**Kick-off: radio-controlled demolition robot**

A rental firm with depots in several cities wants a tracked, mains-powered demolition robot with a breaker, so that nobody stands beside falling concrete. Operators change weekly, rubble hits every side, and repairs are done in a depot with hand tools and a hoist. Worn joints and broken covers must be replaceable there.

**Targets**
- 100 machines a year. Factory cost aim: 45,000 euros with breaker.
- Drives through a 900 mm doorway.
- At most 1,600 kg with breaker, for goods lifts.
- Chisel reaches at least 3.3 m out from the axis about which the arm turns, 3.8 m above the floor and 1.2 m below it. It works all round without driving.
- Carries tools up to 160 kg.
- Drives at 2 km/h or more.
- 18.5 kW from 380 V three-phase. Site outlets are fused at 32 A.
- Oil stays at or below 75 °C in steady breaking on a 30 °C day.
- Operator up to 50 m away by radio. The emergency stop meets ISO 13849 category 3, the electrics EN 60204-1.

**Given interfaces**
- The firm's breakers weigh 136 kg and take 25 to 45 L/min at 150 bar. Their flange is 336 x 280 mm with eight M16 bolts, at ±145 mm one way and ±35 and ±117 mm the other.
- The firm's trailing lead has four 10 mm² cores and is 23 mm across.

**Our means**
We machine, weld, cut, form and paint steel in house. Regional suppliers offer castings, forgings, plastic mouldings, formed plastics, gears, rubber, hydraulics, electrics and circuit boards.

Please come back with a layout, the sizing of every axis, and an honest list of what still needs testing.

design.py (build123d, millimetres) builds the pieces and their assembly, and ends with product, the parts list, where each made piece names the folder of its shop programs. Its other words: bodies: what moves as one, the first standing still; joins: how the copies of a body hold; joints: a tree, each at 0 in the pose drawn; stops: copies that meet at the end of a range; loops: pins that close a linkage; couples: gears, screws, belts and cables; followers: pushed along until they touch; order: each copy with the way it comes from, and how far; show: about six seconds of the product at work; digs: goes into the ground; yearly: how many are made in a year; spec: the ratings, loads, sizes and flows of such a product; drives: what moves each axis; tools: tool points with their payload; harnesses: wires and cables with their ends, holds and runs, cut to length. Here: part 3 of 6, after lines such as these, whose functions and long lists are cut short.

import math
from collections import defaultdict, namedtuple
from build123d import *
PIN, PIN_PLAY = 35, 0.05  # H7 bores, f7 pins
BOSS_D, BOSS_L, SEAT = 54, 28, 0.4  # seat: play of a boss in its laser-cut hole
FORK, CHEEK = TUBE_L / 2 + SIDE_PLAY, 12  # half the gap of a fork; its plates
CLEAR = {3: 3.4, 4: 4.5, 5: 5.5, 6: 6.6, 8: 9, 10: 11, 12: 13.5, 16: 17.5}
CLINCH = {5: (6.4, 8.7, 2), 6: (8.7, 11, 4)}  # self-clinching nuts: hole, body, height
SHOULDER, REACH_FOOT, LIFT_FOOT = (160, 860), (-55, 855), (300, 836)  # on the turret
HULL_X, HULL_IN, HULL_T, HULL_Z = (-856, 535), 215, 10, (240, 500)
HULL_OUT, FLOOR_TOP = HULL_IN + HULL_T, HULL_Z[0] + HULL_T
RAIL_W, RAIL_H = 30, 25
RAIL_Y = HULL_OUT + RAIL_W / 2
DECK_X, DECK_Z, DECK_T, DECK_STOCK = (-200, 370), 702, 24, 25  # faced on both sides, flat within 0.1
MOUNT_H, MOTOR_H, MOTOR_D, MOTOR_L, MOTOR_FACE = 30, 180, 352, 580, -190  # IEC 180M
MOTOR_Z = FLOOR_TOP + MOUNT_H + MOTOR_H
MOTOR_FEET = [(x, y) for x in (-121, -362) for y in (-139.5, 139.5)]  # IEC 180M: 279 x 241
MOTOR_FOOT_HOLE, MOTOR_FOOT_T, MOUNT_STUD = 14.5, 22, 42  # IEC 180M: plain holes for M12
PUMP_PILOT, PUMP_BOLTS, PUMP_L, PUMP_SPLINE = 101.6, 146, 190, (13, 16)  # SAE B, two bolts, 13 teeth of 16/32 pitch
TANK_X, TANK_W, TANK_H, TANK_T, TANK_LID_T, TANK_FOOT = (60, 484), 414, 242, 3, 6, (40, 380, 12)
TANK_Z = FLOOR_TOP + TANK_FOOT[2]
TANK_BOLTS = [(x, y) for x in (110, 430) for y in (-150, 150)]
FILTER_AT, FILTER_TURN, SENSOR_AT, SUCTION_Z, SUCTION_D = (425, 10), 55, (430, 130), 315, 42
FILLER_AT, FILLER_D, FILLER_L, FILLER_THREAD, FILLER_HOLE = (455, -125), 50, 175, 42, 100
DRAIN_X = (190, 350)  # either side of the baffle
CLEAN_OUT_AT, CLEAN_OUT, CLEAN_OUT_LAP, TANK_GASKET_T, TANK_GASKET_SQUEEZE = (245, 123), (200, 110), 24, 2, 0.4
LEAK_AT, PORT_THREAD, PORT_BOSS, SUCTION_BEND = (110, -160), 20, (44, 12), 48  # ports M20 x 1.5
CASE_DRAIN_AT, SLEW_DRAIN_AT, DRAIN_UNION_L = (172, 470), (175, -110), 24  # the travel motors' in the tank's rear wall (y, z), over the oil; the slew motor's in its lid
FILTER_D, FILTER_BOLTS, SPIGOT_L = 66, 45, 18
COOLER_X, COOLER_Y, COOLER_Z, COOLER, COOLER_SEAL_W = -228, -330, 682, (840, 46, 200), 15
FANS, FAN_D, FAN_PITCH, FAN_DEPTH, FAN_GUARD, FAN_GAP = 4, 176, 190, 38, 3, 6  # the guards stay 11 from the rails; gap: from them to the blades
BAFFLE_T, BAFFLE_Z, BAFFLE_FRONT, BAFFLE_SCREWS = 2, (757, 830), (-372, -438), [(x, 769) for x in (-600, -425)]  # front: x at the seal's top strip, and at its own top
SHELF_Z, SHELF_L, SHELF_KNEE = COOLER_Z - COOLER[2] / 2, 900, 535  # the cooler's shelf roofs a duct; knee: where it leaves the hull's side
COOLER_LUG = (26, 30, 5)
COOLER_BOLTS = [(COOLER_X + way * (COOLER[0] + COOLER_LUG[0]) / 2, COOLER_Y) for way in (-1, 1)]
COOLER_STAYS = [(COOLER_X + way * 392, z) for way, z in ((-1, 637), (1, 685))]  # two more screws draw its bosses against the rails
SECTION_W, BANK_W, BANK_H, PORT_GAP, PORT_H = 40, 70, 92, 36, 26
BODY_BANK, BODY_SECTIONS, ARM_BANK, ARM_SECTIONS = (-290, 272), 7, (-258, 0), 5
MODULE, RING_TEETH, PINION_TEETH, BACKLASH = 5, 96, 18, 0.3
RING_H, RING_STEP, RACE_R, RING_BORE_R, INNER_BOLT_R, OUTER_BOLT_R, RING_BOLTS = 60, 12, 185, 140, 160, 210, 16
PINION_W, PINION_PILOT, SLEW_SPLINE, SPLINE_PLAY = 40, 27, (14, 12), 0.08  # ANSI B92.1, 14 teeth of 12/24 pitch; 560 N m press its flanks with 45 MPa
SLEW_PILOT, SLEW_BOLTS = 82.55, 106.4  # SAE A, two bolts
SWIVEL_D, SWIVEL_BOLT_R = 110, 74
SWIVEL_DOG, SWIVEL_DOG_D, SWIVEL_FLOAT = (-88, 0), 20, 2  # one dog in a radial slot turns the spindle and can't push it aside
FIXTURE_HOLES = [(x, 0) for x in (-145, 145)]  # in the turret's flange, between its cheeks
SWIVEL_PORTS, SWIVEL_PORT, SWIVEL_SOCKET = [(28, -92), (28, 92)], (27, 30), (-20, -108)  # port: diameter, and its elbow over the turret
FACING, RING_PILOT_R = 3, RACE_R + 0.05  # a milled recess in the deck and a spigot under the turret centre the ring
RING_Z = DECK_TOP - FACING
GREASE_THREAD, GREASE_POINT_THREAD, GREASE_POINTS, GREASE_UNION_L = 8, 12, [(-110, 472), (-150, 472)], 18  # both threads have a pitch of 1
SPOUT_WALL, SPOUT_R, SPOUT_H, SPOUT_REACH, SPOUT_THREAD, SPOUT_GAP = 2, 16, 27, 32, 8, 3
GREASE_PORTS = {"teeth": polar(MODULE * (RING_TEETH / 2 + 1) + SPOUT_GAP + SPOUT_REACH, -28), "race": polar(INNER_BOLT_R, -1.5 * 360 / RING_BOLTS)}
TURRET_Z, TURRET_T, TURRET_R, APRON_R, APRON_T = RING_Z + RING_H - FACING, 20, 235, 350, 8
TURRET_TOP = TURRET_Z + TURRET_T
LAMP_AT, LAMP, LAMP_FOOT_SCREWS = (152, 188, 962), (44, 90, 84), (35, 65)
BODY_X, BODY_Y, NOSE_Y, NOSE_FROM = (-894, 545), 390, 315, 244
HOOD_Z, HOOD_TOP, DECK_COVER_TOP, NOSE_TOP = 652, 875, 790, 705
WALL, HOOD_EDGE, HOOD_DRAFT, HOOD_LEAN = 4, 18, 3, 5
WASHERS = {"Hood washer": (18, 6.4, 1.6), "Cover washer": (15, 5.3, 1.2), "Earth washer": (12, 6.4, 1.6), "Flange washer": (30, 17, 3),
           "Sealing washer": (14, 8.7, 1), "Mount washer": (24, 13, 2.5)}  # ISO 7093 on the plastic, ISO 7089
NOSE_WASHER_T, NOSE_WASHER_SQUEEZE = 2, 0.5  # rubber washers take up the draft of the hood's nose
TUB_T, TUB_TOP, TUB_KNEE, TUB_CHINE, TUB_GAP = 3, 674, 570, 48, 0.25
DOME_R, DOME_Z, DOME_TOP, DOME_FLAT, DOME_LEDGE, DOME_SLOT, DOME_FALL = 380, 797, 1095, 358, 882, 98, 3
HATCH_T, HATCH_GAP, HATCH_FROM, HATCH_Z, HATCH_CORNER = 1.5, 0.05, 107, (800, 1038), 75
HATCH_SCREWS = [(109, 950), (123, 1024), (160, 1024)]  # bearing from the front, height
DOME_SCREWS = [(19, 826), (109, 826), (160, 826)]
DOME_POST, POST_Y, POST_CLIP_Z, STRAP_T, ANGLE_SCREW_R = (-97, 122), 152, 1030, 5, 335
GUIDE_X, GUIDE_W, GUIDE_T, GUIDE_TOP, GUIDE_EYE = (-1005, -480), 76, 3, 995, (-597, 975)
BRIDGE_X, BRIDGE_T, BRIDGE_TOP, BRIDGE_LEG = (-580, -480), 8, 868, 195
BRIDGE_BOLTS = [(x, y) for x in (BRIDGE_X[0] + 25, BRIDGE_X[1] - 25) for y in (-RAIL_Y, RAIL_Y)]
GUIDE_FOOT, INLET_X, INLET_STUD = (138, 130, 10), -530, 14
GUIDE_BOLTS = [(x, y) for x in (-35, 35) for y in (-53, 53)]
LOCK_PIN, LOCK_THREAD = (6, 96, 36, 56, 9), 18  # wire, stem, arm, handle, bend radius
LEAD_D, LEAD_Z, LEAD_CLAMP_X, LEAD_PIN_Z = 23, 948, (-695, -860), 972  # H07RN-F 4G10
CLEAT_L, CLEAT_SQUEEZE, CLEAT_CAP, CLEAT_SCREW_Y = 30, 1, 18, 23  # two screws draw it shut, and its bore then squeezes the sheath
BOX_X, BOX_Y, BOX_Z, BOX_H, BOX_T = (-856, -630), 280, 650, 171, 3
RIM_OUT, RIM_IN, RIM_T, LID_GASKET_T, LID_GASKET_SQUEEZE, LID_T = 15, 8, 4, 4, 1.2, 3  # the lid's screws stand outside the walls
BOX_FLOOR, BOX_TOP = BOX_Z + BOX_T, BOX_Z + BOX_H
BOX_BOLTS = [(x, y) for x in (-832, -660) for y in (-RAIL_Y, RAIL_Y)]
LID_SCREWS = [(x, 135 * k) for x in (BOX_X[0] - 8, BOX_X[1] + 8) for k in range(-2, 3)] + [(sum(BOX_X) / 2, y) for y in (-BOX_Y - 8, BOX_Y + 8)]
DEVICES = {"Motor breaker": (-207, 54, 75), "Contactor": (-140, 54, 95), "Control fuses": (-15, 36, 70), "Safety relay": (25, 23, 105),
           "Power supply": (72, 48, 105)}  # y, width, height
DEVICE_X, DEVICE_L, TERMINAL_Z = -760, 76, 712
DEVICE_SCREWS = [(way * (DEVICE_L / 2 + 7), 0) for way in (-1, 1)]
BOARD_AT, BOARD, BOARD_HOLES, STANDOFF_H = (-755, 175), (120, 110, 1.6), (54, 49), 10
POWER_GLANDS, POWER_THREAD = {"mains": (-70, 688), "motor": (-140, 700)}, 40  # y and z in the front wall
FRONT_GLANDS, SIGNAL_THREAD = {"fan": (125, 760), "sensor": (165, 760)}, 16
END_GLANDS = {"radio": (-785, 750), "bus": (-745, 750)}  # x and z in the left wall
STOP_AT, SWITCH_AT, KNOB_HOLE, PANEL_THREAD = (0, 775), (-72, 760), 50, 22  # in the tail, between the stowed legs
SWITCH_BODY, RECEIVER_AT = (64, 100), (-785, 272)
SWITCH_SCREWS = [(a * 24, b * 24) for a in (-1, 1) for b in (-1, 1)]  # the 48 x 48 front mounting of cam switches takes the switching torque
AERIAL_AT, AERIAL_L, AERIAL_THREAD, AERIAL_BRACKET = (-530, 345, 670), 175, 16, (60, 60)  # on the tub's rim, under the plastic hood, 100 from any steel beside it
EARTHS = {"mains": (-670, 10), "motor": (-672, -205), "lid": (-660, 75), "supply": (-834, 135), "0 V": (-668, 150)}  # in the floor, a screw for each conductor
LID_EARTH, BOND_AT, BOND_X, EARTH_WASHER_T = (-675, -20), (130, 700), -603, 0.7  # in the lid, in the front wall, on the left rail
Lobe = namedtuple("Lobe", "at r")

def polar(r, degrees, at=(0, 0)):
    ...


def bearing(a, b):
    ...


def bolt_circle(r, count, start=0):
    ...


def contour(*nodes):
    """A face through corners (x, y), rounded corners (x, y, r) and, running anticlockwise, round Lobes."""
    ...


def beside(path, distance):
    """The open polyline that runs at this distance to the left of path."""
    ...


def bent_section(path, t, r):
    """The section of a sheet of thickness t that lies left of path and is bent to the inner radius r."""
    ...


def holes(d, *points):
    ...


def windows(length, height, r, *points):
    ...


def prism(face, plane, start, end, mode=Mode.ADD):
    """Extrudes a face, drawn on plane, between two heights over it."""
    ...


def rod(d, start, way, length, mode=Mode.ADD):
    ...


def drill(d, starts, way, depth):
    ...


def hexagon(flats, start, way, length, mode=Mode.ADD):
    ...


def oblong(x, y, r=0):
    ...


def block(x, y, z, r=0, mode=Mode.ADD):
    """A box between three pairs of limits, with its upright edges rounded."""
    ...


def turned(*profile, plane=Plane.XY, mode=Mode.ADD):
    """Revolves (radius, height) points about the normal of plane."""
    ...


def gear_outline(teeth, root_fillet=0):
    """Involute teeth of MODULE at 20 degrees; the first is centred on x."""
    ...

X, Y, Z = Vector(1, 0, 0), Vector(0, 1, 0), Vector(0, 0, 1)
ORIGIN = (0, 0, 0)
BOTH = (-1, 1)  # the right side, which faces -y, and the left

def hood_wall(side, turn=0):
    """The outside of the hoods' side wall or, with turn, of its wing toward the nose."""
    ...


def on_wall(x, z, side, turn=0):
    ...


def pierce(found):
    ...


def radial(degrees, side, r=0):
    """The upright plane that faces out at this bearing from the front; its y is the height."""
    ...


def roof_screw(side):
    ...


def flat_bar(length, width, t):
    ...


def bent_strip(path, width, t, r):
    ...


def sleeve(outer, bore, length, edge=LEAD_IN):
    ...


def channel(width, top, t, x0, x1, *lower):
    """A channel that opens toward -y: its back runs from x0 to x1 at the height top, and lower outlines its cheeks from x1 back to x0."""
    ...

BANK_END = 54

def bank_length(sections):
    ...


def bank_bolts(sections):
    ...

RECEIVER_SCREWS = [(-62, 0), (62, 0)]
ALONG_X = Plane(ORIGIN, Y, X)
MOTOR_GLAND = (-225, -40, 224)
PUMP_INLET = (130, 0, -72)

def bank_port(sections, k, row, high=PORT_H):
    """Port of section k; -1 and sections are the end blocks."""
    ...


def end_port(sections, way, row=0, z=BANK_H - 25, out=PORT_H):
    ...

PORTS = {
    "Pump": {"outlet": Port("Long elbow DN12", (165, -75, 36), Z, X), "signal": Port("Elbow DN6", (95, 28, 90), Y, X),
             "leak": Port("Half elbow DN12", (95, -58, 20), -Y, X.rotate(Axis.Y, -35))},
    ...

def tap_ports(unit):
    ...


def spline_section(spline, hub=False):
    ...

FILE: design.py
def make_motor():
    r, shell, foot = MOTOR_D / 2, MOTOR_D / 2 - 24, MOTOR_FOOT_T - MOTOR_H
    with BuildPart() as piece:
        turned((0, 0), (110, 0), (110, -20), (shell + 10, -36), (shell + 10, -60), (shell, -60), (shell, -440), (r, -440), (r, -MOTOR_L, 45), (0, -MOTOR_L), plane=ALONG_X)
        with BuildSketch(ALONG_X.offset(-62)):
            with PolarLocations(r - 14, 30):
                Rectangle(28, 6)
        extrude(amount=-370)
        for side in BOTH:
            prism(contour((side * 70, -120), (side * 105, -MOTOR_H), (side * 172, -MOTOR_H), (side * 172, foot), (side * 120, foot), (side * 120, -80)),
                  Plane.YZ, MOTOR_FEET[2][0] - 35, MOTOR_FEET[0][0] + 35)
        block((-190, -55), (-80, 80), (130, 255), 14)  # terminal box
        hexagon(POWER_THREAD + 4, MOTOR_GLAND, X, 36)
        drill(MOTOR_FOOT_HOLE, [(x, y, -MOTOR_H) for x, y in MOTOR_FEET], Z, MOTOR_FOOT_T)
        drill(12, [(0, side * PUMP_BOLTS / 2, 0) for side in BOTH], -X, 22)
        turned((0, 0), (PUMP_PILOT / 2, 0), (PUMP_PILOT / 2, -11), (27.55, -11), (27.55, -99), (94, -99), (94, -381), (27.55, -381), (27.55, -479), (150, -479),
               (150, -541), (0, -541), plane=ALONG_X, mode=Mode.SUBTRACT)
        drill(26, [(-MOTOR_L, *p) for p in bolt_circle(100, 14) + bolt_circle(58, 8)], X, 42)  # air inlets of the cowl
    return piece.part


def make_motor_rotor():
    with BuildPart() as piece:
        turned((0, -13), (27.5, -13), (27.5, -100), (93, -100), (93, -380), (27.5, -380), (27.5, -482), (140, -482), (140, -488), (27.5, -488), (27.5, -535),
               (0, -535), plane=ALONG_X)
        with BuildSketch(ALONG_X.offset(-487)):
            with PolarLocations(90, 7):
                Rectangle(96, 4)
        extrude(amount=-46)  # fan blades
        prism(spline_section(PUMP_SPLINE, hub=True), ALONG_X, -50, 0, Mode.SUBTRACT)
    return piece.part


def make_pump():
    with BuildPart() as piece:
        with BuildSketch(ALONG_X):
            add(contour(Lobe((-PUMP_BOLTS / 2, 0), 15), Lobe((0, 0), 62), Lobe((PUMP_BOLTS / 2, 0), 15), Lobe((0, 0), 62)))
            holes(CLEAR[12], (-PUMP_BOLTS / 2, 0), (PUMP_BOLTS / 2, 0))
        extrude(amount=14)
        rod(PUMP_PILOT - 0.05, ORIGIN, -X, 9)
        prism(oblong((-58, 58), (-72, 72), 34), ALONG_X, 14, PUMP_L)
        block((45, 150), (-28, 28), (70, 108), 6)  # load-sensing and power regulator
        block((145, 185), (-92, -50), (-10, 36), 4)  # outlet
        tap_ports("Pump")
        rod(SUCTION_D, PUMP_INLET, -Z, SPIGOT_L + 2)
        turned((0, -9), (12.55, -9), (12.55, 59.9), (46, 59.9), (46, 140.05), (0, 140.05), plane=ALONG_X, mode=Mode.SUBTRACT)
    return piece.part


def make_pump_rotor():
    with BuildPart() as piece:
        turned((0, -11), (12.5, -11), (12.5, 60), (44, 60), (44, 140), (0, 140), plane=ALONG_X)
        prism(spline_section(PUMP_SPLINE), ALONG_X, -45, -10)
        drill(15, [(60, *p) for p in bolt_circle(31, 9)], X, 66)  # its nine cylinders
    return piece.part


def make_motor_mount():
    with BuildPart() as piece:
        turned((6, 0), (30, 0), (30, 3), (27, 6), (27, MOUNT_H - 6), (30, MOUNT_H - 3), (30, MOUNT_H), (6, MOUNT_H), (6, MOUNT_H + MOUNT_STUD), (0, MOUNT_H + MOUNT_STUD), (0, 18), (6, 18))
    return piece.part


def make_tank_shell():
    (x0, x1), top = TANK_X, TANK_Z + TANK_H
    with BuildPart() as piece:
        add(bent_strip([(x0, top), (x0, TANK_Z), (x1, TANK_Z), (x1, top)], TANK_W - 2 * TANK_T, TANK_T, TANK_T))
        drill(FILTER_D + 4, [(x0, SUCTION_Z, 0)], X, TANK_T)
        drill(PORT_THREAD + 2, [(x, TANK_Z, 0) for x in DRAIN_X], Y, TANK_T)
        drill(PORT_THREAD + 2, [(x0, CASE_DRAIN_AT[1], side * CASE_DRAIN_AT[0]) for side in BOTH], X, TANK_T)
    return piece.part


def make_tank_side():
    (x0, x1), top = TANK_X, TANK_Z + TANK_H
    with BuildPart() as piece:
        extrude(contour((x0, top), (x0, TANK_Z, 2 * TANK_T), (x1, TANK_Z, 2 * TANK_T), (x1, top)), TANK_T)
    return piece.part


def make_tank_baffle():
    return flat_bar(TANK_H - 60, TANK_W - 110, TANK_T)


def make_tank_lid():
    with BuildPart() as piece:
        with BuildSketch():
            add(oblong(TANK_X, (-TANK_W / 2, TANK_W / 2)))
            holes(FILTER_D + 4, FILTER_AT)
            holes(PORT_THREAD + 2, SENSOR_AT, LEAK_AT, SLEW_DRAIN_AT)
            holes(FILLER_THREAD, FILLER_AT)
            windows(*CLEAN_OUT, 20, CLEAN_OUT_AT)
        extrude(amount=TANK_LID_T)
    return piece.part


CLEAN_OUT_SCREWS = [(a * (CLEAN_OUT[0] + CLEAN_OUT_LAP) / 6, b * (CLEAN_OUT[1] + CLEAN_OUT_LAP) / 2) for a in (-3, -1, 1, 3) for b in (-1, 0, 1) if b or abs(a) == 3]


def clean_out_layer(t, hole, frame=True):
    with BuildPart() as piece:
        with BuildSketch():
            RectangleRounded(*(size + 2 * CLEAN_OUT_LAP for size in CLEAN_OUT), CLEAN_OUT_LAP / 2)
            holes(hole, *CLEAN_OUT_SCREWS)
            if frame:
                windows(*CLEAN_OUT, 20, (0, 0))
        extrude(amount=t)
    return piece.part


def make_tank_cover_pad():
    """Both sides of the baffle are cleaned through it after welding. The tank's lid closes its screw holes."""
    return clean_out_layer(HULL_T, 8)


def make_tank_gasket():
    return clean_out_layer(TANK_GASKET_T, CLEAR[8])


def make_tank_cover():
    return clean_out_layer(TANK_LID_T, CLEAR[8], frame=False)


def make_filler_neck():
    return sleeve(FILLER_D, FILLER_THREAD, FILLER_L, 0.5)


def make_tank_boss():
    with BuildPart() as piece:
        rod(PORT_BOSS[0], ORIGIN, Z, PORT_BOSS[1])
        Hole(PORT_THREAD / 2)
    return piece.part


def make_drain_plug():
    with BuildPart() as piece:
        turned((0, -12), (PORT_THREAD / 2, -12), (PORT_THREAD / 2, 0), (13, 0), (13, 4), (0, 4))
        hexagon(10, Z * 4, -Z, 8, Mode.SUBTRACT)
    return piece.part


def make_drain_union():
    return stud_union(PORT_THREAD, 12, 27, DRAIN_UNION_L, 8)


LEAK_INLET = (-30, 0, 28)


def make_leak_oil_elbow():
    with BuildPart() as piece:
        turned((0, -180), (8, -180), (8, -12), (PORT_THREAD / 2, -12), (PORT_THREAD / 2, 0), (12, 0), (12, 42, 5), (0, 42))
        hexagon(27, ORIGIN, Z, 9)
        rod(20, LEAK_INLET, X, 30)
    return piece.part


def make_tank_foot():
    with BuildPart() as piece:
        with BuildSketch():
            Rectangle(*TANK_FOOT[:2])
            holes(10, *[(0, y) for _, y in TANK_BOLTS[:2]])
        extrude(amount=TANK_FOOT[2])
    return piece.part


def two_bolt_flange(hole):
    with BuildSketch() as flange:
        add(contour(Lobe((0, -FILTER_BOLTS), 15), Lobe((0, 0), 44), Lobe((0, FILTER_BOLTS), 15), Lobe((0, 0), 44)))
        holes(hole, (0, -FILTER_BOLTS), (0, FILTER_BOLTS))
    return flange.sketch


def make_flange_pad():
    """Welded on all round; the tank's wall closes its screw holes."""
    with BuildPart() as piece:
        extrude(two_bolt_flange(8), HULL_T)
        Hole(FILTER_D / 2 + 0.25)
    return piece.part


def make_strainer():
    with BuildPart() as piece:
        extrude(two_bolt_flange(CLEAR[8]), 8)
        turned((0, -150), (FILTER_D / 2, -150), (FILTER_D / 2, 1), (SUCTION_D / 2, 1), (SUCTION_D / 2, 8 + SPIGOT_L), (0, 8 + SPIGOT_L))
    return piece.part


SUCTION_END = (MOTOR_Z + PUMP_INLET[2] - 2 - SUCTION_Z, 0, TANK_X[0] - HULL_T - MOTOR_FACE - PUMP_INLET[0])  # from the strainer: up, across, back


def make_suction_hose():
    with BuildPart() as piece:
        with BuildLine():
            FilletPolyline(Z * 8, (0, 0, SUCTION_END[2]), SUCTION_END, radius=SUCTION_BEND)
        with BuildSketch(Plane.XY.offset(8)):
            Circle(SUCTION_D / 2 + 5)
            holes(SUCTION_D - 0.1, (0, 0))
        sweep()
    return piece.part


def make_hose_clip():
    r = SUCTION_D / 2 + 5
    with BuildPart() as piece:
        rod(2 * r + 1.6, ORIGIN, Z, 12)
        block((r - 3, r + 10), (-11, 11), (0, 12))
        Hole(r)
    return piece.part


FILTER_INLET = (-56, 0, 36)


def make_return_filter():
    with BuildPart() as piece:
        extrude(two_bolt_flange(CLEAR[8]), 8)
        turned((0, -190), (FILTER_D / 2, -190, 10), (FILTER_D / 2, 1), (36, 1), (36, 66, 6), (0, 66))
        hexagon(27, (0, 0, 66), Z, 12)
        hexagon(36, FILTER_INLET, X, 28)
    return piece.part


def make_breather():
    r, tip = FILLER_THREAD / 2, -FILLER_L - 110
    with BuildPart() as piece:
        turned((0, tip), (3, tip), (3, -14), (r, -14), (r, 0), (28, 0), (28, 10), (36, 10), (36, 50, 10), (0, 50))
    return piece.part


def make_oil_sensor():
    with BuildPart() as piece:
        turned((0, -170), (6, -170), (6, -12), (10, -12), (10, 0), (12, 0), (12, 36), (6, 36), (6, 48), (0, 48))
        hexagon(27, ORIGIN, Z, 10)
    return piece.part

COOLER_INLET, COOLER_OUTLET = (-222, 40, COOLER[2] / 2 + 24), (COOLER[0] / 2, 52, 24 - COOLER[2] / 2)
OUTLET_WAY, FAN_SOCKET = Vector(polar(1, 60)), (-369, 48, FAN_PITCH / 2 + 10)
COOLER_BOSSES = [Vector(x - COOLER_X, -HULL_OUT - RAIL_W - COOLER_Y, z - COOLER_Z) for x, z in COOLER_STAYS]
COOLER_PADS = [(x - COOLER_X, -COOLER[1] / 2, z - COOLER_Z) for x, z in BAFFLE_SCREWS]


def make_oil_cooler():
    """Its fans draw air through the whole body and blow it out through the core, the side vents and the duct: 0.27 m3/s against 140 Pa, 0.21 kW/K.
    Tank, cylinders and hoses shed 0.06 kW/K more. With 8 kW of heat on a day of 30 C the oil settles near 65 C."""
    (a, b, c), (lug_l, lug_w, lug_t) = (size / 2 for size in COOLER), COOLER_LUG
    fans, half, back = [((k - (FANS - 1) / 2) * FAN_PITCH, 0) for k in range(FANS)], FANS * FAN_PITCH / 2, b + FAN_DEPTH
    with BuildPart() as piece:
        block((-a, a), (-b, b), (-c, c))
        block((-half, half), (b, back), (-FAN_PITCH / 2, FAN_PITCH / 2))
        rod(12, FAN_SOCKET, -Z, 11)
        prism(contour((-a, c), (COOLER_INLET[0] + 22, c), (COOLER_INLET[0] + 22, c + 48, 20), (-a, c + 48, 20)), Plane.XZ, -20, 20)  # leads the oil to the rear tank
        hexagon(36, COOLER_INLET, -Y, 21)
        hexagon(36, COOLER_OUTLET, -OUTLET_WAY, 48)
        block((-a - lug_l, a + lug_l), (-lug_w / 2, lug_w / 2), (-c, lug_t - c), 5)
        for (x, _), boss, way in zip(COOLER_BOLTS, COOLER_BOSSES, BOTH):
            prism(Pos(x - COOLER_X, 0) * contour(Lobe((0, -3), CLEAR[6] / 2), Lobe((0, 3), CLEAR[6] / 2)), Plane.XY, -c, lug_t - c, Mode.SUBTRACT)
            block(sorted((way * (half - 1), way * (half + 20))), (b - 2, back), (boss.Z - 12, boss.Z + 12))
            rod(15, boss, -Y, 24)
        drill(8, COOLER_BOSSES, -Y, 20)
        drill(6, COOLER_PADS, Y, 12)
        drill(FAN_D, [(x, b, 0) for x, _ in fans], Y, FAN_DEPTH)
        block((2 - half, half - 2), (b, b + 8), (2 - FAN_PITCH / 2, FAN_PITCH / 2 - 2), mode=Mode.SUBTRACT)
        with BuildSketch(Plane.XZ.offset(-b)):
            with GridLocations(14, 1, 54, 1):
                add(oblong((-5, 5), (8 - c, BAFFLE_Z[0] - COOLER_Z)))
        extrude(amount=2 * b, mode=Mode.SUBTRACT)  # air ways of the core
        block((-half, half), (back - FAN_GUARD, back), (-FAN_PITCH / 2, FAN_PITCH / 2))  # finger guards, which carry the fans' motors
        with BuildSketch(Plane.XZ.offset(-back)):
            with Locations(*fans):
                Circle(34)
        extrude(amount=FAN_DEPTH - 8)
        with BuildSketch(Plane.XZ.offset(FAN_GUARD + FAN_GAP - back)):
            with Locations(*fans):
                with PolarLocations(58, 7):
                    Rectangle(52, 10)
        extrude(amount=18)
        with BuildSketch(Plane.XZ.offset(-back)):
            with Locations(*fans):
                with GridLocations(FAN_D / 2 + 1, 10, 2, 17):
                    Rectangle(FAN_D / 2 - 3, 8)
        extrude(amount=FAN_GUARD, mode=Mode.SUBTRACT)
    return piece.part


SHELF_PATH = [(-HULL_OUT, HULL_Z[1]), (-HULL_OUT, SHELF_KNEE), (SHELF_KNEE - SHELF_Z - HULL_OUT, SHELF_Z), (COOLER_Y - COOLER[1] / 2, SHELF_Z)]


def make_cooler_shelf():
    with BuildPart() as piece:
        add(bent_strip(SHELF_PATH, SHELF_L, TUB_T, TUB_T))
        drill(CLINCH[6][0], [(y, SHELF_Z, x - COOLER_X) for x, y in COOLER_BOLTS], -Y, TUB_T)
    return piece.part


def make_duct_end():
    """Shuts the duct between fender, tub side and shelf, and carries the shelf."""
    wall, under = hood_wall(-1).offset(-WALL - TUB_GAP - TUB_T), beside(SHELF_PATH, TUB_T)
    knee = tuple(wall.from_local_coords((0, TUB_KNEE - HOOD_Z - TUB_T * math.tan(math.radians(TUB_CHINE / 2)))))[1:]
    at_height = lambda z, lean: (knee[0] + abs(z - knee[1]) * math.tan(math.radians(lean)), z)
    with BuildPart() as piece:
        extrude(contour(under[0], (*under[1], TUB_T), (*under[2], TUB_T), at_height(under[3][1], HOOD_DRAFT), (*knee, TUB_T),
                        at_height(HULL_Z[1], TUB_CHINE - HOOD_DRAFT)), TUB_T)
    return piece.part


def make_cooler_baffle():
    """Carries the seal up round the hood's two upper rows of vents."""
    (low, top), rear = BAFFLE_Z, COOLER_X - COOLER[0] / 2
    with BuildPart() as piece:
        with BuildSketch():
            add(contour((rear, low, 3), (BAFFLE_FRONT[0], low, 3), (BAFFLE_FRONT[0], DECK_COVER_TOP - HOOD_EDGE), (BAFFLE_FRONT[1], top), (rear, top, 3)))
            holes(CLEAR[6], *BAFFLE_SCREWS)
        extrude(amount=BAFFLE_T)
    return piece.part


def make_cooler_seal():
    """Foam strips between the core and the body's side take in every vent there, so that no warm air turns back. Drawn nearly as they are squeezed."""
    (a, b, _), w = (size / 2 for size in COOLER), COOLER_SEAL_W
    face, low, top, tub, wall = COOLER_Y - b, SHELF_Z - TUB_T, DECK_COVER_TOP - HOOD_EDGE, WALL + TUB_GAP + TUB_T, []
    for z, depth in ((BAFFLE_Z[1], WALL), (TUB_TOP, WALL), (TUB_TOP, tub), (TUB_KNEE, tub)):
        at, out = on_wall(COOLER_X, z, -1)
        wall.append(tuple(at - out * (depth - 1))[1:])
    rim = [(COOLER_X + a, low), (COOLER_X + a, top), (BAFFLE_FRONT[0], top), (BAFFLE_FRONT[1], BAFFLE_Z[1]), (COOLER_X - a, BAFFLE_Z[1]), (COOLER_X - a, low)]
    with BuildPart() as piece:
        prism(contour((face, wall[0][1]), *wall, (face, wall[-1][1])), Plane.YZ, COOLER_X - a, COOLER_X + a)
        prism(contour(*rim, *beside(rim, w)[::-1]), Plane.XZ, HULL_OUT, BODY_Y + w, Mode.INTERSECT)
        add(Plane.XZ.offset(-face) * make_cooler_baffle(), mode=Mode.SUBTRACT)
    return piece.part


BODY_ENDS = {name: end_port(BODY_SECTIONS, 1, row, 72) for name, row in (("pump", 1), ("load signal", -1))}
RETURN_PORT = bank_port(BODY_SECTIONS, -1, 0.7)


def bank_socket(sections, k):
    return Vector(bank_port(sections, k, 0).X, BANK_W / 2 + 28, BANK_H + 12)


def valve_bank(name, sections):
    a, b = bank_length(sections) / 2, BANK_W / 2
    with BuildPart() as piece:
        block((-a + 1, a - 1), (1 - b, b - 1), (0, BANK_H - 1))
        for way in BOTH:
            block(sorted((way * a, way * (a - BANK_END + 0.5))), (-b, b), (0, BANK_H))
        for k in range(sections):
            x = bank_port(sections, k, 0).X
            block((x - SECTION_W / 2 + 0.5, x + SECTION_W / 2 - 0.5), (-b, b), (0, BANK_H))
            block((x - 17, x + 17), (b - 4, b + 42), (BANK_H - 45, BANK_H), 4)  # proportional actuator
            for row in BOTH:
                if (k, row) not in PORTS[name]:
                    hexagon(22, bank_port(sections, k, row), -Z, PORT_H)
        tap_ports(name)
        for k in (0, 1, sections - 1):
            rod(12, bank_socket(sections, k), -Z, 13)
        drill(CLEAR[8], bank_bolts(sections), Z, BANK_H)
    return piece.part


def make_body_valve_bank():
    with BuildPart() as piece:
        add(valve_bank("Body valve bank", BODY_SECTIONS))
        hexagon(32, RETURN_PORT, -Z, PORT_H)
        for port in BODY_ENDS.values():
            hexagon(24, port, -X, PORT_H)
    return piece.part


def make_arm_valve_bank():
    return valve_bank("Arm valve bank", ARM_SECTIONS)


COUPLING_ENDS, UNION_ENDS = (-80, 175), (-65, 62)


def make_quick_coupling():
    low, high = COUPLING_ENDS
    with BuildPart() as piece:
        turned((0, low), (9, low), (9, -14), (10, -14), (10, 0), (11, 0), (11, 44), (16, 46), (16, 78), (18, 80), (18, 112), (14, 114), (14, 138), (11, 140),
               (13.5, 146), (13.5, high), (0, high))
        for z in (0, 26, 120):
            hexagon(30, (0, 0, z), Z, 14)
    return piece.part


def make_bulkhead_union():
    low, high = UNION_ENDS
    with BuildPart() as piece:
        turned((0, low), (7, low), (7, -14), (8, -14), (8, 0), (9, 0), (9, 34), (10, 36), (10, high), (0, high))
        for z in (0, 18):
            hexagon(22, (0, 0, z), Z, 12)
    return piece.part


# ================================================================ slew drive and turret
BALL_Z, BALL_R = RING_H / 2, 9
PINION_Z = RING_Z + RING_STEP - 2


def make_slew_inner_race():
    top = RING_H - RING_STEP
    with BuildPart() as piece:
        turned((RING_BORE_R, 0), (RACE_R, 0), (RACE_R, BALL_Z - BALL_R), (RACE_R + BALL_R, BALL_Z), (RACE_R, BALL_Z + BALL_R), (RACE_R, top), (RING_BORE_R, top))
        with Locations(*[(*p, top) for p in bolt_circle(INNER_BOLT_R, RING_BOLTS)]):
            CounterBoreHole(CLEAR[12] / 2, 10, 13)
        port = Vector(GREASE_PORTS["race"])
        drill(6, [port], Z, BALL_Z + 4)  # the grease way, from the seat to the balls
        drill(4, [port + Z * BALL_Z], port, RACE_R + BALL_R + 1 - INNER_BOLT_R)
    return piece.part


def make_grease_spout():
    with BuildPart() as piece:
        with BuildLine():
            FilletPolyline(Z * -SPOUT_THREAD, Z * SPOUT_H, (SPOUT_REACH, 0, SPOUT_H), radius=SPOUT_R)
        with BuildSketch(Plane.XY.offset(-SPOUT_THREAD)):
            Circle(GREASE_THREAD / 2)
            holes(GREASE_THREAD - 2 * SPOUT_WALL, (0, 0))
        sweep()
    return piece.part


def stud_union(thread, stud_l, flats, length, bore):
    with BuildPart() as piece:
        rod(thread, Z * -stud_l, Z, stud_l + length)
        hexagon(flats, ORIGIN, Z, length / 3)
        Hole(bore / 2)
    return piece.part


def make_grease_union():
    return stud_union(GREASE_THREAD, 7, 12, GREASE_UNION_L, 3)


def make_grease_point():
    with BuildPart() as piece:
        turned((0, -GREASE_UNION_L), (GREASE_POINT_THREAD / 2, -GREASE_UNION_L), (GREASE_POINT_THREAD / 2, 6), (2.2, 9), (3.2, 11), (2, 13.5), (0, 13.5))
        hexagon(17, ORIGIN, Z, 5)
        Hole(1)
    return piece.part


def make_slew_ring_gear():
    r, rim = RACE_R + 0.1, TURRET_R - 5
    with BuildPart() as piece:
        prism(gear_outline(RING_TEETH), Plane.XY, RING_STEP, RING_STEP + PINION_W - 4)
        rod(2 * rim, (0, 0, RING_STEP), Z, RING_H - RING_STEP)
        turned((0, 0), (r, 0), (r, BALL_Z - BALL_R), (r + BALL_R, BALL_Z), (r, BALL_Z + BALL_R), (r, RING_H), (0, RING_H), mode=Mode.SUBTRACT)
        drill(12, [(*p, RING_H) for p in bolt_circle(OUTER_BOLT_R, RING_BOLTS)], -Z, 26)
    return piece.part


def pinion_blank():
    return sleeve(MODULE * (PINION_TEETH + 2), PINION_PILOT, PINION_W)


def make_slew_pinion():
    with BuildPart() as piece:
        with BuildSketch():
            add(gear_outline(PINION_TEETH, 0.38 * MODULE))
            add(spline_section(SLEW_SPLINE, hub=True), mode=Mode.SUBTRACT)
        extrude(amount=PINION_W)
        add(pinion_blank(), mode=Mode.INTERSECT)
    return piece.part


SLEW_PORTS, SLEW_DRAIN = [(x, 68, -105) for x in (-20, 20)], (-66, 0, -40)


def make_slew_motor():
    with BuildPart() as piece:
        with BuildSketch():
            add(contour(Lobe((0, -SLEW_BOLTS / 2), 14), Lobe((0, 0), 50), Lobe((0, SLEW_BOLTS / 2), 14), Lobe((0, 0), 50)))
            holes(CLEAR[12], (0, -SLEW_BOLTS / 2), (0, SLEW_BOLTS / 2))
        extrude(amount=-14)
        rod(SLEW_PILOT - 0.05, ORIGIN, Z, 6)
        block((-52, 52), (-41, 41), (-184, -13), 24)
        block((-36, 36), (40, 54), (-135, -80), 3)  # cross-port relief valve
        for port in SLEW_PORTS:
            hexagon(22, port, -Y, 15)
        hexagon(22, SLEW_DRAIN, X, 15)  # case and brake drain at the top, so that they stay full
        drill(40.1, [(0, 0, 6)], -Z, 107)
    return piece.part


def make_slew_motor_shaft():
    """Drawn from the shoulder that the pinion stands on."""
    top, inside = PINION_W - 0.5, PINION_Z - DECK_Z + 100
    with BuildPart() as piece:
        rod(40, ORIGIN, -Z, inside)
        prism(spline_section(SLEW_SPLINE), Plane.XY, 0, top)
        drill(12, [Z * top], -Z, 24)
    return piece.part


SWIVEL_INLETS, SLIP_RING_SOCKET, SPINDLE_H = [(0, SWIVEL_D / 2 + 14, z) for z in (-70, -102)], (*polar(46, 50), -157), TURRET_Z - RING_Z
SWIVEL_SIGNAL, SIGNAL_PORT = (0, SWIVEL_D / 2 + 14, -128), (SWIVEL_SOCKET[0], -SWIVEL_SOCKET[1], 14, 24)  # port: x, y, diameter, elbow over the turret


def make_swivel_housing():
    r = SWIVEL_D / 2 - 0.03
    with BuildPart() as piece:
        turned((0, -174), (34, -174), (34, -144), (r, -144), (r, 0), (86, 0), (86, 12), (30.05, 12), (30.05, -137.9), (34, -137.9), (34, -141.5), (0, -141.5))
        rod(12, SLIP_RING_SOCKET, -Vector(SLIP_RING_SOCKET[:2]), 14)
        drill(CLEAR[10], bolt_circle(SWIVEL_BOLT_R, 4, 45), Z, 12)
        for inlet in SWIVEL_INLETS:
            hexagon(27, inlet, -Y, 20)  # G 3/4 adapters
        hexagon(17, SWIVEL_SIGNAL, -Y, 20)  # G 1/4
    return piece.part


def make_swivel_spindle():
    top = SPINDLE_H - SWIVEL_FLOAT
    with BuildPart() as piece:
        grooves = [p for _, _, z in [SWIVEL_SIGNAL, *SWIVEL_INLETS[::-1]] for p in ((30, z - 7), (24, z - 7), (24, z + 7), (30, z + 7))]
        turned((0, -141), (33, -141), (33, -138), (30, -138), *grooves, (30, 12.1), (42, 12.1), (42, top), (0, top))  # its collar keeps it in the housing
        block((-104, 0), (-24, 24), (top - 22, top), 20)
        block((-36, 42), (-120, 120), (top - 22, top), 20)
        stems = [(port, SWIVEL_PORT[0], SWIVEL_PORT[1] + 14) for port in SWIVEL_PORTS]
        for at, d, high in stems + [(SIGNAL_PORT[:2], SIGNAL_PORT[2], SIGNAL_PORT[3] + 8), (SWIVEL_SOCKET, 12, 12), (SWIVEL_DOG, SWIVEL_DOG_D - 0.2, 0)]:
            rod(d, (*at, top), Z, SWIVEL_FLOAT + TURRET_T + high)
    return piece.part


def flange_plate():
    with BuildPart() as piece:
        with BuildSketch():
            Circle(TURRET_R)
            holes(CLEAR[12], *bolt_circle(OUTER_BOLT_R, RING_BOLTS))
            holes(CLEAR[10], *FIXTURE_HOLES)
            holes(32, *SWIVEL_PORTS)
            holes(18, SWIVEL_SOCKET, SIGNAL_PORT[:2], SWIVEL_DOG)
        extrude(amount=TURRET_T)
    return piece.part


def dog_slot():
    (x, y), r = SWIVEL_DOG, SWIVEL_DOG_D / 2
    return contour(Lobe((x - 2 * SWIVEL_FLOAT, y), r), Lobe((x + 2 * SWIVEL_FLOAT, y), r))


def make_turret_flange():
    with BuildPart() as piece:
        add(flange_plate())
        prism(dog_slot(), Plane.XY, 0, TURRET_T, Mode.SUBTRACT)
        turned((RING_PILOT_R, 0), (TURRET_R, 0), (TURRET_R, FACING), (RING_PILOT_R, FACING), mode=Mode.SUBTRACT)
    return piece.part


def make_turret_apron():
    with BuildPart() as piece:
        with BuildSketch():
            Circle(APRON_R)
            holes(2 * TURRET_R + SEAT, (0, 0))
            holes(8, *[(ARM_BANK[0] - y, ARM_BANK[1] + x) for x, y in bank_bolts(ARM_SECTIONS)])
            for side in BOTH:
                holes(6, *[polar(ANGLE_SCREW_R, side * a) for a, _ in DOME_SCREWS], *[(LAMP_AT[0] + x, side * LAMP_AT[1]) for x in LAMP_FOOT_SCREWS])
        extrude(amount=APRON_T)
    return piece.part


def make_turret_cheek():
    with BuildPart() as piece:
        with BuildSketch():
            add(contour((-135, TURRET_TOP), (LIFT_FOOT[0] + 40, TURRET_TOP), Lobe(LIFT_FOOT, 40), Lobe(SHOULDER, 55), (50, 885, 120), Lobe(REACH_FOOT, 45)))
            holes(PIN, REACH_FOOT, SHOULDER, LIFT_FOOT)
        extrude(amount=CHEEK)
    return piece.part


def make_cover_angle():
    r, (_, z) = DOME_R - WALL - 0.2, DOME_SCREWS[0]
    with BuildPart() as piece:
        add(bent_strip([(ANGLE_SCREW_R - 12, TURRET_TOP), (r, TURRET_TOP), (r, z + 12)], 22, STRAP_T, STRAP_T))
        drill(CLEAR[6], [(ANGLE_SCREW_R, TURRET_TOP, 0)], Y, STRAP_T)
        drill(5, [(r, z, 0)], -X, STRAP_T)
    return piece.part


def make_cover_post():
    at, out = roof_screw(1)
    seat = at - out * (WALL + 0.05)
    corner, tip = (polar(length, -DOME_FALL, (seat.Y, seat.Z)) for length in ((POST_Y - seat.Y) / math.cos(math.radians(DOME_FALL)), -14))
    with BuildPart() as piece:
        add(bent_strip([(corner[0], TURRET_TOP), corner, tip], 26, STRAP_T, STRAP_T))
        drill(5, [(seat.Y, seat.Z, 0)], (-out.Y, -out.Z, 0), STRAP_T)
        drill(5, [(POST_Y, POST_CLIP_Z, 0)], -X, STRAP_T)
    return piece.part


def make_turret_hatch():
    (z0, z1), r = HATCH_Z, HATCH_CORNER
    half = math.degrees(r / 2 / DOME_R)
    with BuildPart() as piece:
        revolve(Plane.XZ.rotated((0, 0, HATCH_FROM)) * oblong((DOME_R + HATCH_GAP, DOME_R + HATCH_GAP + HATCH_T), HATCH_Z), Axis.Z, 360 - 2 * HATCH_FROM)
        for side in BOTH:
            with BuildSketch(mode=Mode.PRIVATE) as corner:
                add(oblong(sorted((side * r / 2, -side * r)), (z1 - r, z1 + 5)))
                holes(2 * r, (side * r / 2, z1 - r))
            prism(corner.sketch, radial(HATCH_FROM + half, side), DOME_R - 20, DOME_R + 5, Mode.SUBTRACT)
            for d, spots in ((4, HATCH_SCREWS), (5, DOME_SCREWS[1:])):
                pierce([(CLEAR[d], radial(a, side, DOME_R).origin + Z * z, radial(a, side).z_dir) for a, z in spots])
    return piece.part


LAMP_SCREWS, LAMP_SOCKET = (-26, 4), (-12, 0, 30)


def make_lamp_bracket():
    high = LAMP_AT[2] - TURRET_TOP
    with BuildPart() as piece:
        add(bent_strip([(-STRAP_T, high + 16), (-STRAP_T, 0), (LAMP_FOOT_SCREWS[1] + 12, 0)], 40, STRAP_T, STRAP_T))
        drill(CLEAR[6], [(x, 0, 0) for x in LAMP_FOOT_SCREWS], Y, STRAP_T)
        drill(CLEAR[6], [(0, high + z, 0) for z in LAMP_SCREWS], -X, STRAP_T)
    return piece.part


def make_work_lamp():
    deep, wide, high = LAMP
    with BuildPart() as piece:
        prism(oblong((-wide / 2, wide / 2), (-high / 2, high / 2), 14), Plane.YZ, 0, deep)
        prism(oblong((5 - wide / 2, wide / 2 - 5), (5 - high / 2, high / 2 - 5), 10), Plane.YZ, deep - 4, deep, Mode.SUBTRACT)
        with BuildSketch(Plane.YZ.offset(deep - 4)):
            with GridLocations(24, 23, 3, 3):
                Circle(10)
        extrude(amount=3)  # lenses
        rod(12, LAMP_SOCKET, X, 13)
        drill(6, [(0, 0, z) for z in LAMP_SCREWS], X, 11)
    return piece.part


# ================================================================ cable guide and electrics
def make_guide_bridge():
    y, top, foot = BRIDGE_LEG, BRIDGE_TOP - BRIDGE_T, RAIL_Y + RAIL_W / 2
    with BuildPart() as piece:
        prism(bent_section([(-foot, BOX_Z), (-y, BOX_Z), (-y, top), (y, top), (y, BOX_Z), (foot, BOX_Z)], BRIDGE_T, 10), Plane.YZ, *BRIDGE_X)
        drill(CLEAR[8], [(*p, BOX_Z) for p in BRIDGE_BOLTS], Z, BRIDGE_T)
        drill(8, [(INLET_X + x, y, top) for x, y in GUIDE_BOLTS], Z, BRIDGE_T)
        drill(32.5, [(INLET_X, 0, top)], Z, BRIDGE_T)
    return piece.part


def make_guide_foot():
    with BuildPart() as piece:
        with BuildSketch():
            RectangleRounded(*GUIDE_FOOT[:2], 8)
            holes(CLEAR[8], *GUIDE_BOLTS)
            windows(84, 56, 10, (0, 0))
        extrude(amount=GUIDE_FOOT[2])
    return piece.part


def guide_half(side):
    """The guide is too deep to bend from one blank: its halves are welded along the ridge"""
    (tail, head), foot = GUIDE_X, BRIDGE_TOP + GUIDE_FOOT[2]
    with BuildPart() as piece:
        add(channel(GUIDE_W, GUIDE_TOP, GUIDE_T, tail + 75, head - 38, (head, 962, 10), (head, foot), (head - 100, foot), (head - 110, 914, 20), (head - 145, 930, 40),
                    (tail, 918, 4), (tail + 12, 955, 20)))
        split(bisect_by=Plane(ORIGIN, z_dir=Z * -side))
        drill(CLEAR[LOCK_PIN[0]] if side < 0 else LOCK_PIN[0], [(x, LEAD_PIN_Z, 0) for x in LEAD_CLAMP_X], Z * -side, GUIDE_W)
        drill(10, [GUIDE_EYE], Z * -side, GUIDE_W)
    return piece.part


def make_right_guide_half():
    return guide_half(-1)


def make_left_guide_half():
    return guide_half(1)


CLEAT_SCREWS = [(0, side * CLEAT_SCREW_Y) for side in BOTH]


def make_lead_clamp():
    half = GUIDE_W / 2 - GUIDE_T
    with BuildPart() as piece:
        prism(oblong((-half, half), (0, GUIDE_TOP - GUIDE_T - LEAD_Z), 4), Plane.YZ, -CLEAT_L / 2, CLEAT_L / 2)
        drill(LEAD_D, [(-CLEAT_L / 2, 0, -CLEAT_SQUEEZE / 2)], X, CLEAT_L)
        drill(LOCK_PIN[0] + 0.4, [(0, -half, LEAD_PIN_Z - LEAD_Z)], Y, GUIDE_W)
        drill(6, CLEAT_SCREWS, Z, 15)
    return piece.part


def make_lead_clamp_cap():
    half = GUIDE_W / 2 - GUIDE_T - 2
    with BuildPart() as piece:
        prism(oblong((-half, half), (-CLEAT_CAP, 0), 2), Plane.YZ, -CLEAT_L / 2, CLEAT_L / 2)
        drill(LEAD_D, [(-CLEAT_L / 2, 0, CLEAT_SQUEEZE / 2)], X, CLEAT_L)
        drill(CLEAR[6], CLEAT_SCREWS, -Z, CLEAT_CAP)
    return piece.part


def make_lock_pin():
    d, stem, arm, handle, r = LOCK_PIN
    with BuildPart() as piece:
        with BuildLine():
            FilletPolyline(ORIGIN, (0, 0, stem), (-arm, 0, stem), (-arm, -handle, stem), radius=r)
        with BuildSketch():
            Circle(d / 2)
        sweep()
    return piece.part


def make_mains_inlet():
    with BuildPart() as piece:
        turned((0, -22), (13, -22), (13, -INLET_STUD), (16, -INLET_STUD), (16, 0), (20, 0), (20, 30), (0, 30))
        hexagon(44, ORIGIN, Z, 8)
    return piece.part


PLUG_TAIL = 38


def make_mains_plug():
    high = LEAD_Z - BRIDGE_TOP
    with BuildPart() as piece:
        turned((20, 14), (24, 14), (24, 44), (19, 48), (19, high + 26, 8), (0, high + 26), (0, 30), (20, 30))
        rod(LEAD_D + 11, (0, 0, high), -X, PLUG_TAIL)
    return piece.part


def make_box_tray():
    x0, x1 = BOX_X
    with BuildPart() as piece:
        prism(bent_section([(x0, BOX_TOP), (x0, BOX_Z), (x1, BOX_Z), (x1, BOX_TOP)], BOX_T, BOX_T), Plane.XZ, -BOX_Y, BOX_Y)
        floor = lambda d, spots: drill(d, [(*p, BOX_Z) for p in spots], Z, BOX_T)
        floor(CLEAR[8], BOX_BOLTS)
        floor(CLINCH[6][0], EARTHS.values())
        drill(CLINCH[6][0], [(x1, *BOND_AT)], -X, BOX_T)
        floor(CLINCH[5][0], [spot for name in DEVICES for spot in device_screws(name)])
        floor(4.2, board_posts())
        drill(POWER_THREAD + 0.5, [(x1, *p) for p in POWER_GLANDS.values()], -X, BOX_T)
        drill(SIGNAL_THREAD + 0.5, [(x1, *p) for p in FRONT_GLANDS.values()], -X, BOX_T)
        drill(PANEL_THREAD + 0.5, [(x0, *p) for p in (STOP_AT, SWITCH_AT)], X, BOX_T)  # IEC 60947-5-1 panel holes
        drill(CLEAR[5], [(x0, SWITCH_AT[0] + y, SWITCH_AT[1] + z) for y, z in SWITCH_SCREWS], X, BOX_T)
    return piece.part


def device_screws(name):
    return [(DEVICE_X + x, DEVICES[name][0] + y) for x, y in DEVICE_SCREWS]


def board_posts():
    return [(BOARD_AT[0] + a * BOARD_HOLES[0], BOARD_AT[1] + b * BOARD_HOLES[1]) for a in BOTH for b in BOTH]


BOX_MIDDLE, BOX_INNER = sum(BOX_X) / 2, (BOX_X[1] - BOX_X[0]) / 2 - BOX_T


def box_end(glands):
    """Drawn on its outer face, with x from its middle, y the height above the ground and z into the box."""
    a = BOX_INNER
    with BuildPart() as piece:
        with BuildSketch():
            add(contour((-a, BOX_FLOOR, BOX_T), (a, BOX_FLOOR, BOX_T), (a, BOX_TOP), (-a, BOX_TOP)))
            for x, z in glands:
                holes(SIGNAL_THREAD + 0.5, (x - BOX_MIDDLE, z))
        extrude(amount=BOX_T)
    return piece.part


def make_right_box_end():
    return box_end([])


def make_left_box_end():
    return box_end(END_GLANDS.values())


def lid_layer(t, hole, frame=True):
    outline = lambda out, r: oblong((BOX_X[0] - out, BOX_X[1] + out), (-BOX_Y - out, BOX_Y + out), r)
    with BuildPart() as piece:
        with BuildSketch():
            add(outline(RIM_OUT, RIM_OUT))
            holes(hole, *LID_SCREWS)
            if frame:
                add(outline(-RIM_IN, RIM_IN), mode=Mode.SUBTRACT)
            else:
                holes(CLINCH[6][0], LID_EARTH)
        extrude(amount=t)
    return piece.part


def make_box_rim():
    return lid_layer(RIM_T, 5)


def make_lid_gasket():
    return lid_layer(LID_GASKET_T, CLEAR[5])


def make_box_lid():
    return lid_layer(LID_T, CLEAR[5], frame=False)


def device(name):
    _, width, height = DEVICES[name]
    with BuildPart() as piece:
        block((-DEVICE_L / 2, DEVICE_L / 2), (-width / 2, width / 2), (0, height), 2)
        block((DEVICE_SCREWS[0][0] - 7, DEVICE_SCREWS[1][0] + 7), (-8, 8), (0, 6), 2)
        drill(CLEAR[5], DEVICE_SCREWS, Z, 6)
        drill(width / 8, [(way * (DEVICE_L / 2 - 7), k * width / 3.2, height) for way in BOTH for k in (-1, 0, 1)], -Z, 6)  # wells of the terminal screws
    return piece.part


def make_motor_breaker():
    height = DEVICES["Motor breaker"][2]
    with BuildPart() as piece:
        add(device("Motor breaker"))
        rod(32, (0, 0, height), Z, 6)
        block((-18, 18), (-4, 4), (height, height + 20), 3)
    return piece.part


def make_contactor():
    return device("Contactor")


def make_power_supply():
    return device("Power supply")


def make_control_fuses():
    return device("Control fuses")


def make_safety_relay():
    return device("Safety relay")


def make_main_switch():
    """Drawn from the inside of the wall, with z pointing out."""
    half, deep = SWITCH_BODY[0] / 2, SWITCH_BODY[1]
    with BuildPart() as piece:
        block((-half, half), (-half, half), (-deep, 0), 4)
        rod(PANEL_THREAD, ORIGIN, Z, BOX_T + 10)
        drill(5, SWITCH_SCREWS, -Z, 12)
    return piece.part


def make_switch_handle():
    r = KNOB_HOLE / 2 - 2
    with BuildPart() as piece:
        turned((PANEL_THREAD / 2, 0), (r, 0), (r, 30, 2), (0, 30), (0, 13), (PANEL_THREAD / 2, 13))
        block((4 - r, r - 4), (-6, 6), (30, 50), 4)
        drill(8, [(10, -6, 41)], Y, 12)  # for a padlock
    return piece.part


def make_controller_board():
    with BuildPart() as piece:
        with BuildSketch():
            Rectangle(*BOARD[:2])
            holes(3.2, *[(a * BOARD_HOLES[0], b * BOARD_HOLES[1]) for a in BOTH for b in BOTH])
        extrude(amount=BOARD[2])
    return piece.part


RECEIVER_SOCKET, AERIAL_SOCKET, AERIAL_STUD = (30, 18, 57), (64, 22, 28), 14


def make_radio_receiver():
    with BuildPart() as piece:
        block((-52, 52), (-32, 32), (0, 45), 8)
        block((-70, 70), (-12, 12), (0, 6), 6)
        drill(CLEAR[5], RECEIVER_SCREWS, Z, 6)
        rod(12, RECEIVER_SOCKET, -Z, 13)
        rod(10, AERIAL_SOCKET, -X, 13)
    return piece.part


def make_aerial():
    r = AERIAL_THREAD / 2
    with BuildPart() as piece:
        turned((0, -AERIAL_STUD), (r, -AERIAL_STUD), (r, 0), (13, 0), (13, 8), (7, 14), (4, 36), (4, AERIAL_L, 3), (0, AERIAL_L))
    return piece.part


def make_aerial_bracket():
    """Drawn from the aerial's seat. It is welded to the tub, which is the aerial's ground plane."""
    (width, deep), (x, y, z) = AERIAL_BRACKET, AERIAL_AT
    wall = hood_wall(1).offset(-WALL - TUB_GAP - TUB_T).intersect(Axis((x, y, z), Y)).Y - y
    with BuildPart() as piece:
        with BuildSketch():
            add(contour((-width / 2, wall - deep, 10), (width / 2, wall - deep, 10), (width / 2, wall), (-width / 2, wall)))
            holes(AERIAL_THREAD + 0.5, (0, 0))
        extrude(amount=-TUB_T)
    return piece.part


def make_aerial_nut():
    return panel_nut(AERIAL_THREAD)


def make_stop_button():
    with BuildPart() as piece:
        turned((0, -34), (9.5, -34), (9.5, -12), (11, -12), (11, 0), (15, 0), (15, 16), (9, 16), (9, 24), (20, 24), (20, 36, 6), (0, 39))
    return piece.part


def gland(thread, bore):
    with BuildPart() as piece:
        turned((0, -8), (thread / 2, -8), (thread / 2, 0), (thread / 2 + 1, 0), (thread / 2 + 1, 16 + thread / 2, 4), (0, 16 + thread / 2))
        for z, high in ((0, 4), (9, 9)):
            hexagon(thread + 4, (0, 0, z), Z, high)
        Hole(bore / 2)
    return piece.part


SIGNAL_D = 7


def make_power_gland():
    return gland(POWER_THREAD, LEAD_D)


def make_signal_gland():
    return gland(SIGNAL_THREAD, SIGNAL_D)


def panel_nut(thread):
    with BuildPart() as piece:
        hexagon(thread + 6, ORIGIN, Z, 5)
        Hole(thread / 2)
    return piece.part


def make_power_gland_nut():
    return panel_nut(POWER_THREAD)


def make_signal_gland_nut():
    return panel_nut(SIGNAL_THREAD)


def make_mains_inlet_nut():
    return panel_nut(32)


def make_stop_button_nut():
    return panel_nut(PANEL_THREAD)


CLIP_EYE = (0, -14, 6)


def make_cable_clip():
    with BuildPart() as piece:
        block((-6, 6), (-14, 7), (0, 3))
        rod(12, Vector(CLIP_EYE) - X * 6, X, 12)
        drill(SIGNAL_D, [Vector(CLIP_EYE) - X * 6], X, 12)
        drill(CLEAR[5], [ORIGIN], Z, 3)
    return piece.part


# ================================================================ standard parts
HEXAGON = {6: (10, 4), 8: (13, 5.3), 10: (16, 6.4), 12: (18, 7.5), 16: (24, 10)}  # across flats, head
NUT_HEIGHT = {6: 5.2, 12: 10.8, 16: 14.8}
SOCKET = {5: (8.5, 4), 6: (10, 5), 8: (13, 6), 10: (16, 8), 12: (18, 10)}  # head, key
BUTTON = {3: (5.7, 1.65, 2), 4: (7.6, 2.2, 2.5), 5: (9.5, 2.75, 3), 6: (10.5, 3.3, 4), 8: (14, 4.4, 5)}  # head, its height, key


def make_hex_bolt(d, length):
    with BuildPart() as piece:
        rod(d, ORIGIN, -Z, length)
        hexagon(HEXAGON[d][0], ORIGIN, Z, HEXAGON[d][1])
    return piece.part


def make_cap_screw(d, length):
    head, key = SOCKET[d]
    with BuildPart() as piece:
        turned((0, -length), (d / 2, -length), (d / 2, 0), (head / 2, 0), (head / 2, 0.9 * d), (head / 2 - 0.1 * d, d), (0, d))
        hexagon(key, (0, 0, d), -Z, 0.55 * d, Mode.SUBTRACT)
    return piece.part


def make_button_screw(d, length):
    head, high, key = BUTTON[d]
    with BuildPart() as piece:
        turned((0, -length), (d / 2, -length), (d / 2, 0), (head / 2, 0), (head / 2, 0.2 * high), (0.39 * head, 0.66 * high), (0.6 * key, high), (0, high))
        hexagon(key, (0, 0, high), -Z, 0.6 * high, Mode.SUBTRACT)
    return piece.part


def make_countersunk_screw(d, length):
    with BuildPart() as piece:
        turned((0, -length), (d / 2, -length), (d / 2, -0.62 * d), (1.12 * d, 0), (0, 0))
        hexagon(d - 4, ORIGIN, -Z, 0.38 * d, Mode.SUBTRACT)
    return piece.part

def make_nut(d):
    with BuildPart() as piece:
        hexagon(HEXAGON[d][0], ORIGIN, Z, NUT_HEIGHT[d])
        Hole(d / 2)
    return piece.part


def make_flange_washer():
    return sleeve(*WASHERS["Flange washer"], edge=0.1)


def make_lock_nut(d):
    flats, high = HEXAGON[d][0], NUT_HEIGHT[d]
    with BuildPart() as piece:
        hexagon(flats, ORIGIN, Z, high)
        turned((0, high), (0.47 * flats, high), (0.4 * flats, high + 0.3 * d), (0, high + 0.3 * d))
        Hole(d / 2)
    return piece.part


def make_earth_lock_washer():
    return sleeve(11, 6.4, EARTH_WASHER_T, edge=0.1)


def make_earth_washer():
    return sleeve(*WASHERS["Earth washer"], edge=0.1)


def make_mount_washer():
    return sleeve(*WASHERS["Mount washer"], edge=0.1)


def make_hood_washer():
    return sleeve(*WASHERS["Hood washer"], edge=0.1)


def make_sealing_washer():
    return sleeve(*WASHERS["Sealing washer"], edge=0.1)


def make_cover_washer():
    return sleeve(*WASHERS["Cover washer"], edge=0.1)


def make_nose_washer():
    return sleeve(12, CLEAR[6], NOSE_WASHER_T, edge=0.1)


def make_grease_nipple():
    with BuildPart() as piece:
        turned((0, -5.5), (4, -5.5), (4, 4), (2.2, 6), (3.2, 8), (2, 10.5), (0, 10.5))
        hexagon(9, ORIGIN, Z, 3.5)
    return piece.part


def make_standoff():
    with BuildPart() as piece:
        rod(4.2, ORIGIN, Z, STANDOFF_H)
        Hole(1.5)
    return piece.part


def make_clinch_nut(d):
    shank, body, high = CLINCH[d]
    with BuildPart() as piece:
        turned((d / 2, -0.9), (shank / 2, -0.9), (shank / 2, 0), (body / 2, 0), (body / 2, high), (d / 2, high))
    return piece.part


def make_threaded_insert():
    with BuildPart() as piece:
        rod(5, ORIGIN, -Z, WALL)
        Hole(2)
    return piece.part


# ================================================================ where each copy goes, on which body, and in which order
PLACES, JOINS, JOINTS, STOPS, LOOPS, COUPLES, FOLLOWERS, DRIVES = defaultdict(list), [], [], [], [], [], [], []
BODIES = defaultdict(list, chassis=[])
HERE, FLIP, SIDE = Location(), Rot(180, 0, 0), Location(Plane.XZ)


def point(frame, *local):
    return [round(v, 3) for v in (frame * Pos(*local)).position]


def heading(frame, way):
    return [round(v, 5) for v in ((frame * Pos(Vector(way))).position - frame.position).normalized()]


def facing(at, out):
    return Location(Plane(Vector(at), z_dir=out))


def toward(a, b):
    return Pos(*a) * Rot(0, 0, bearing(a, b))


def flat_point(frame, local):
    return tuple((frame * Pos(*local)).position)[:2]


def nearest(piece, frame):
    gaps = [(place.position - frame.position).length for place in PLACES[piece]]
    return f"{piece}-{gaps.index(min(gaps)) + 1}"
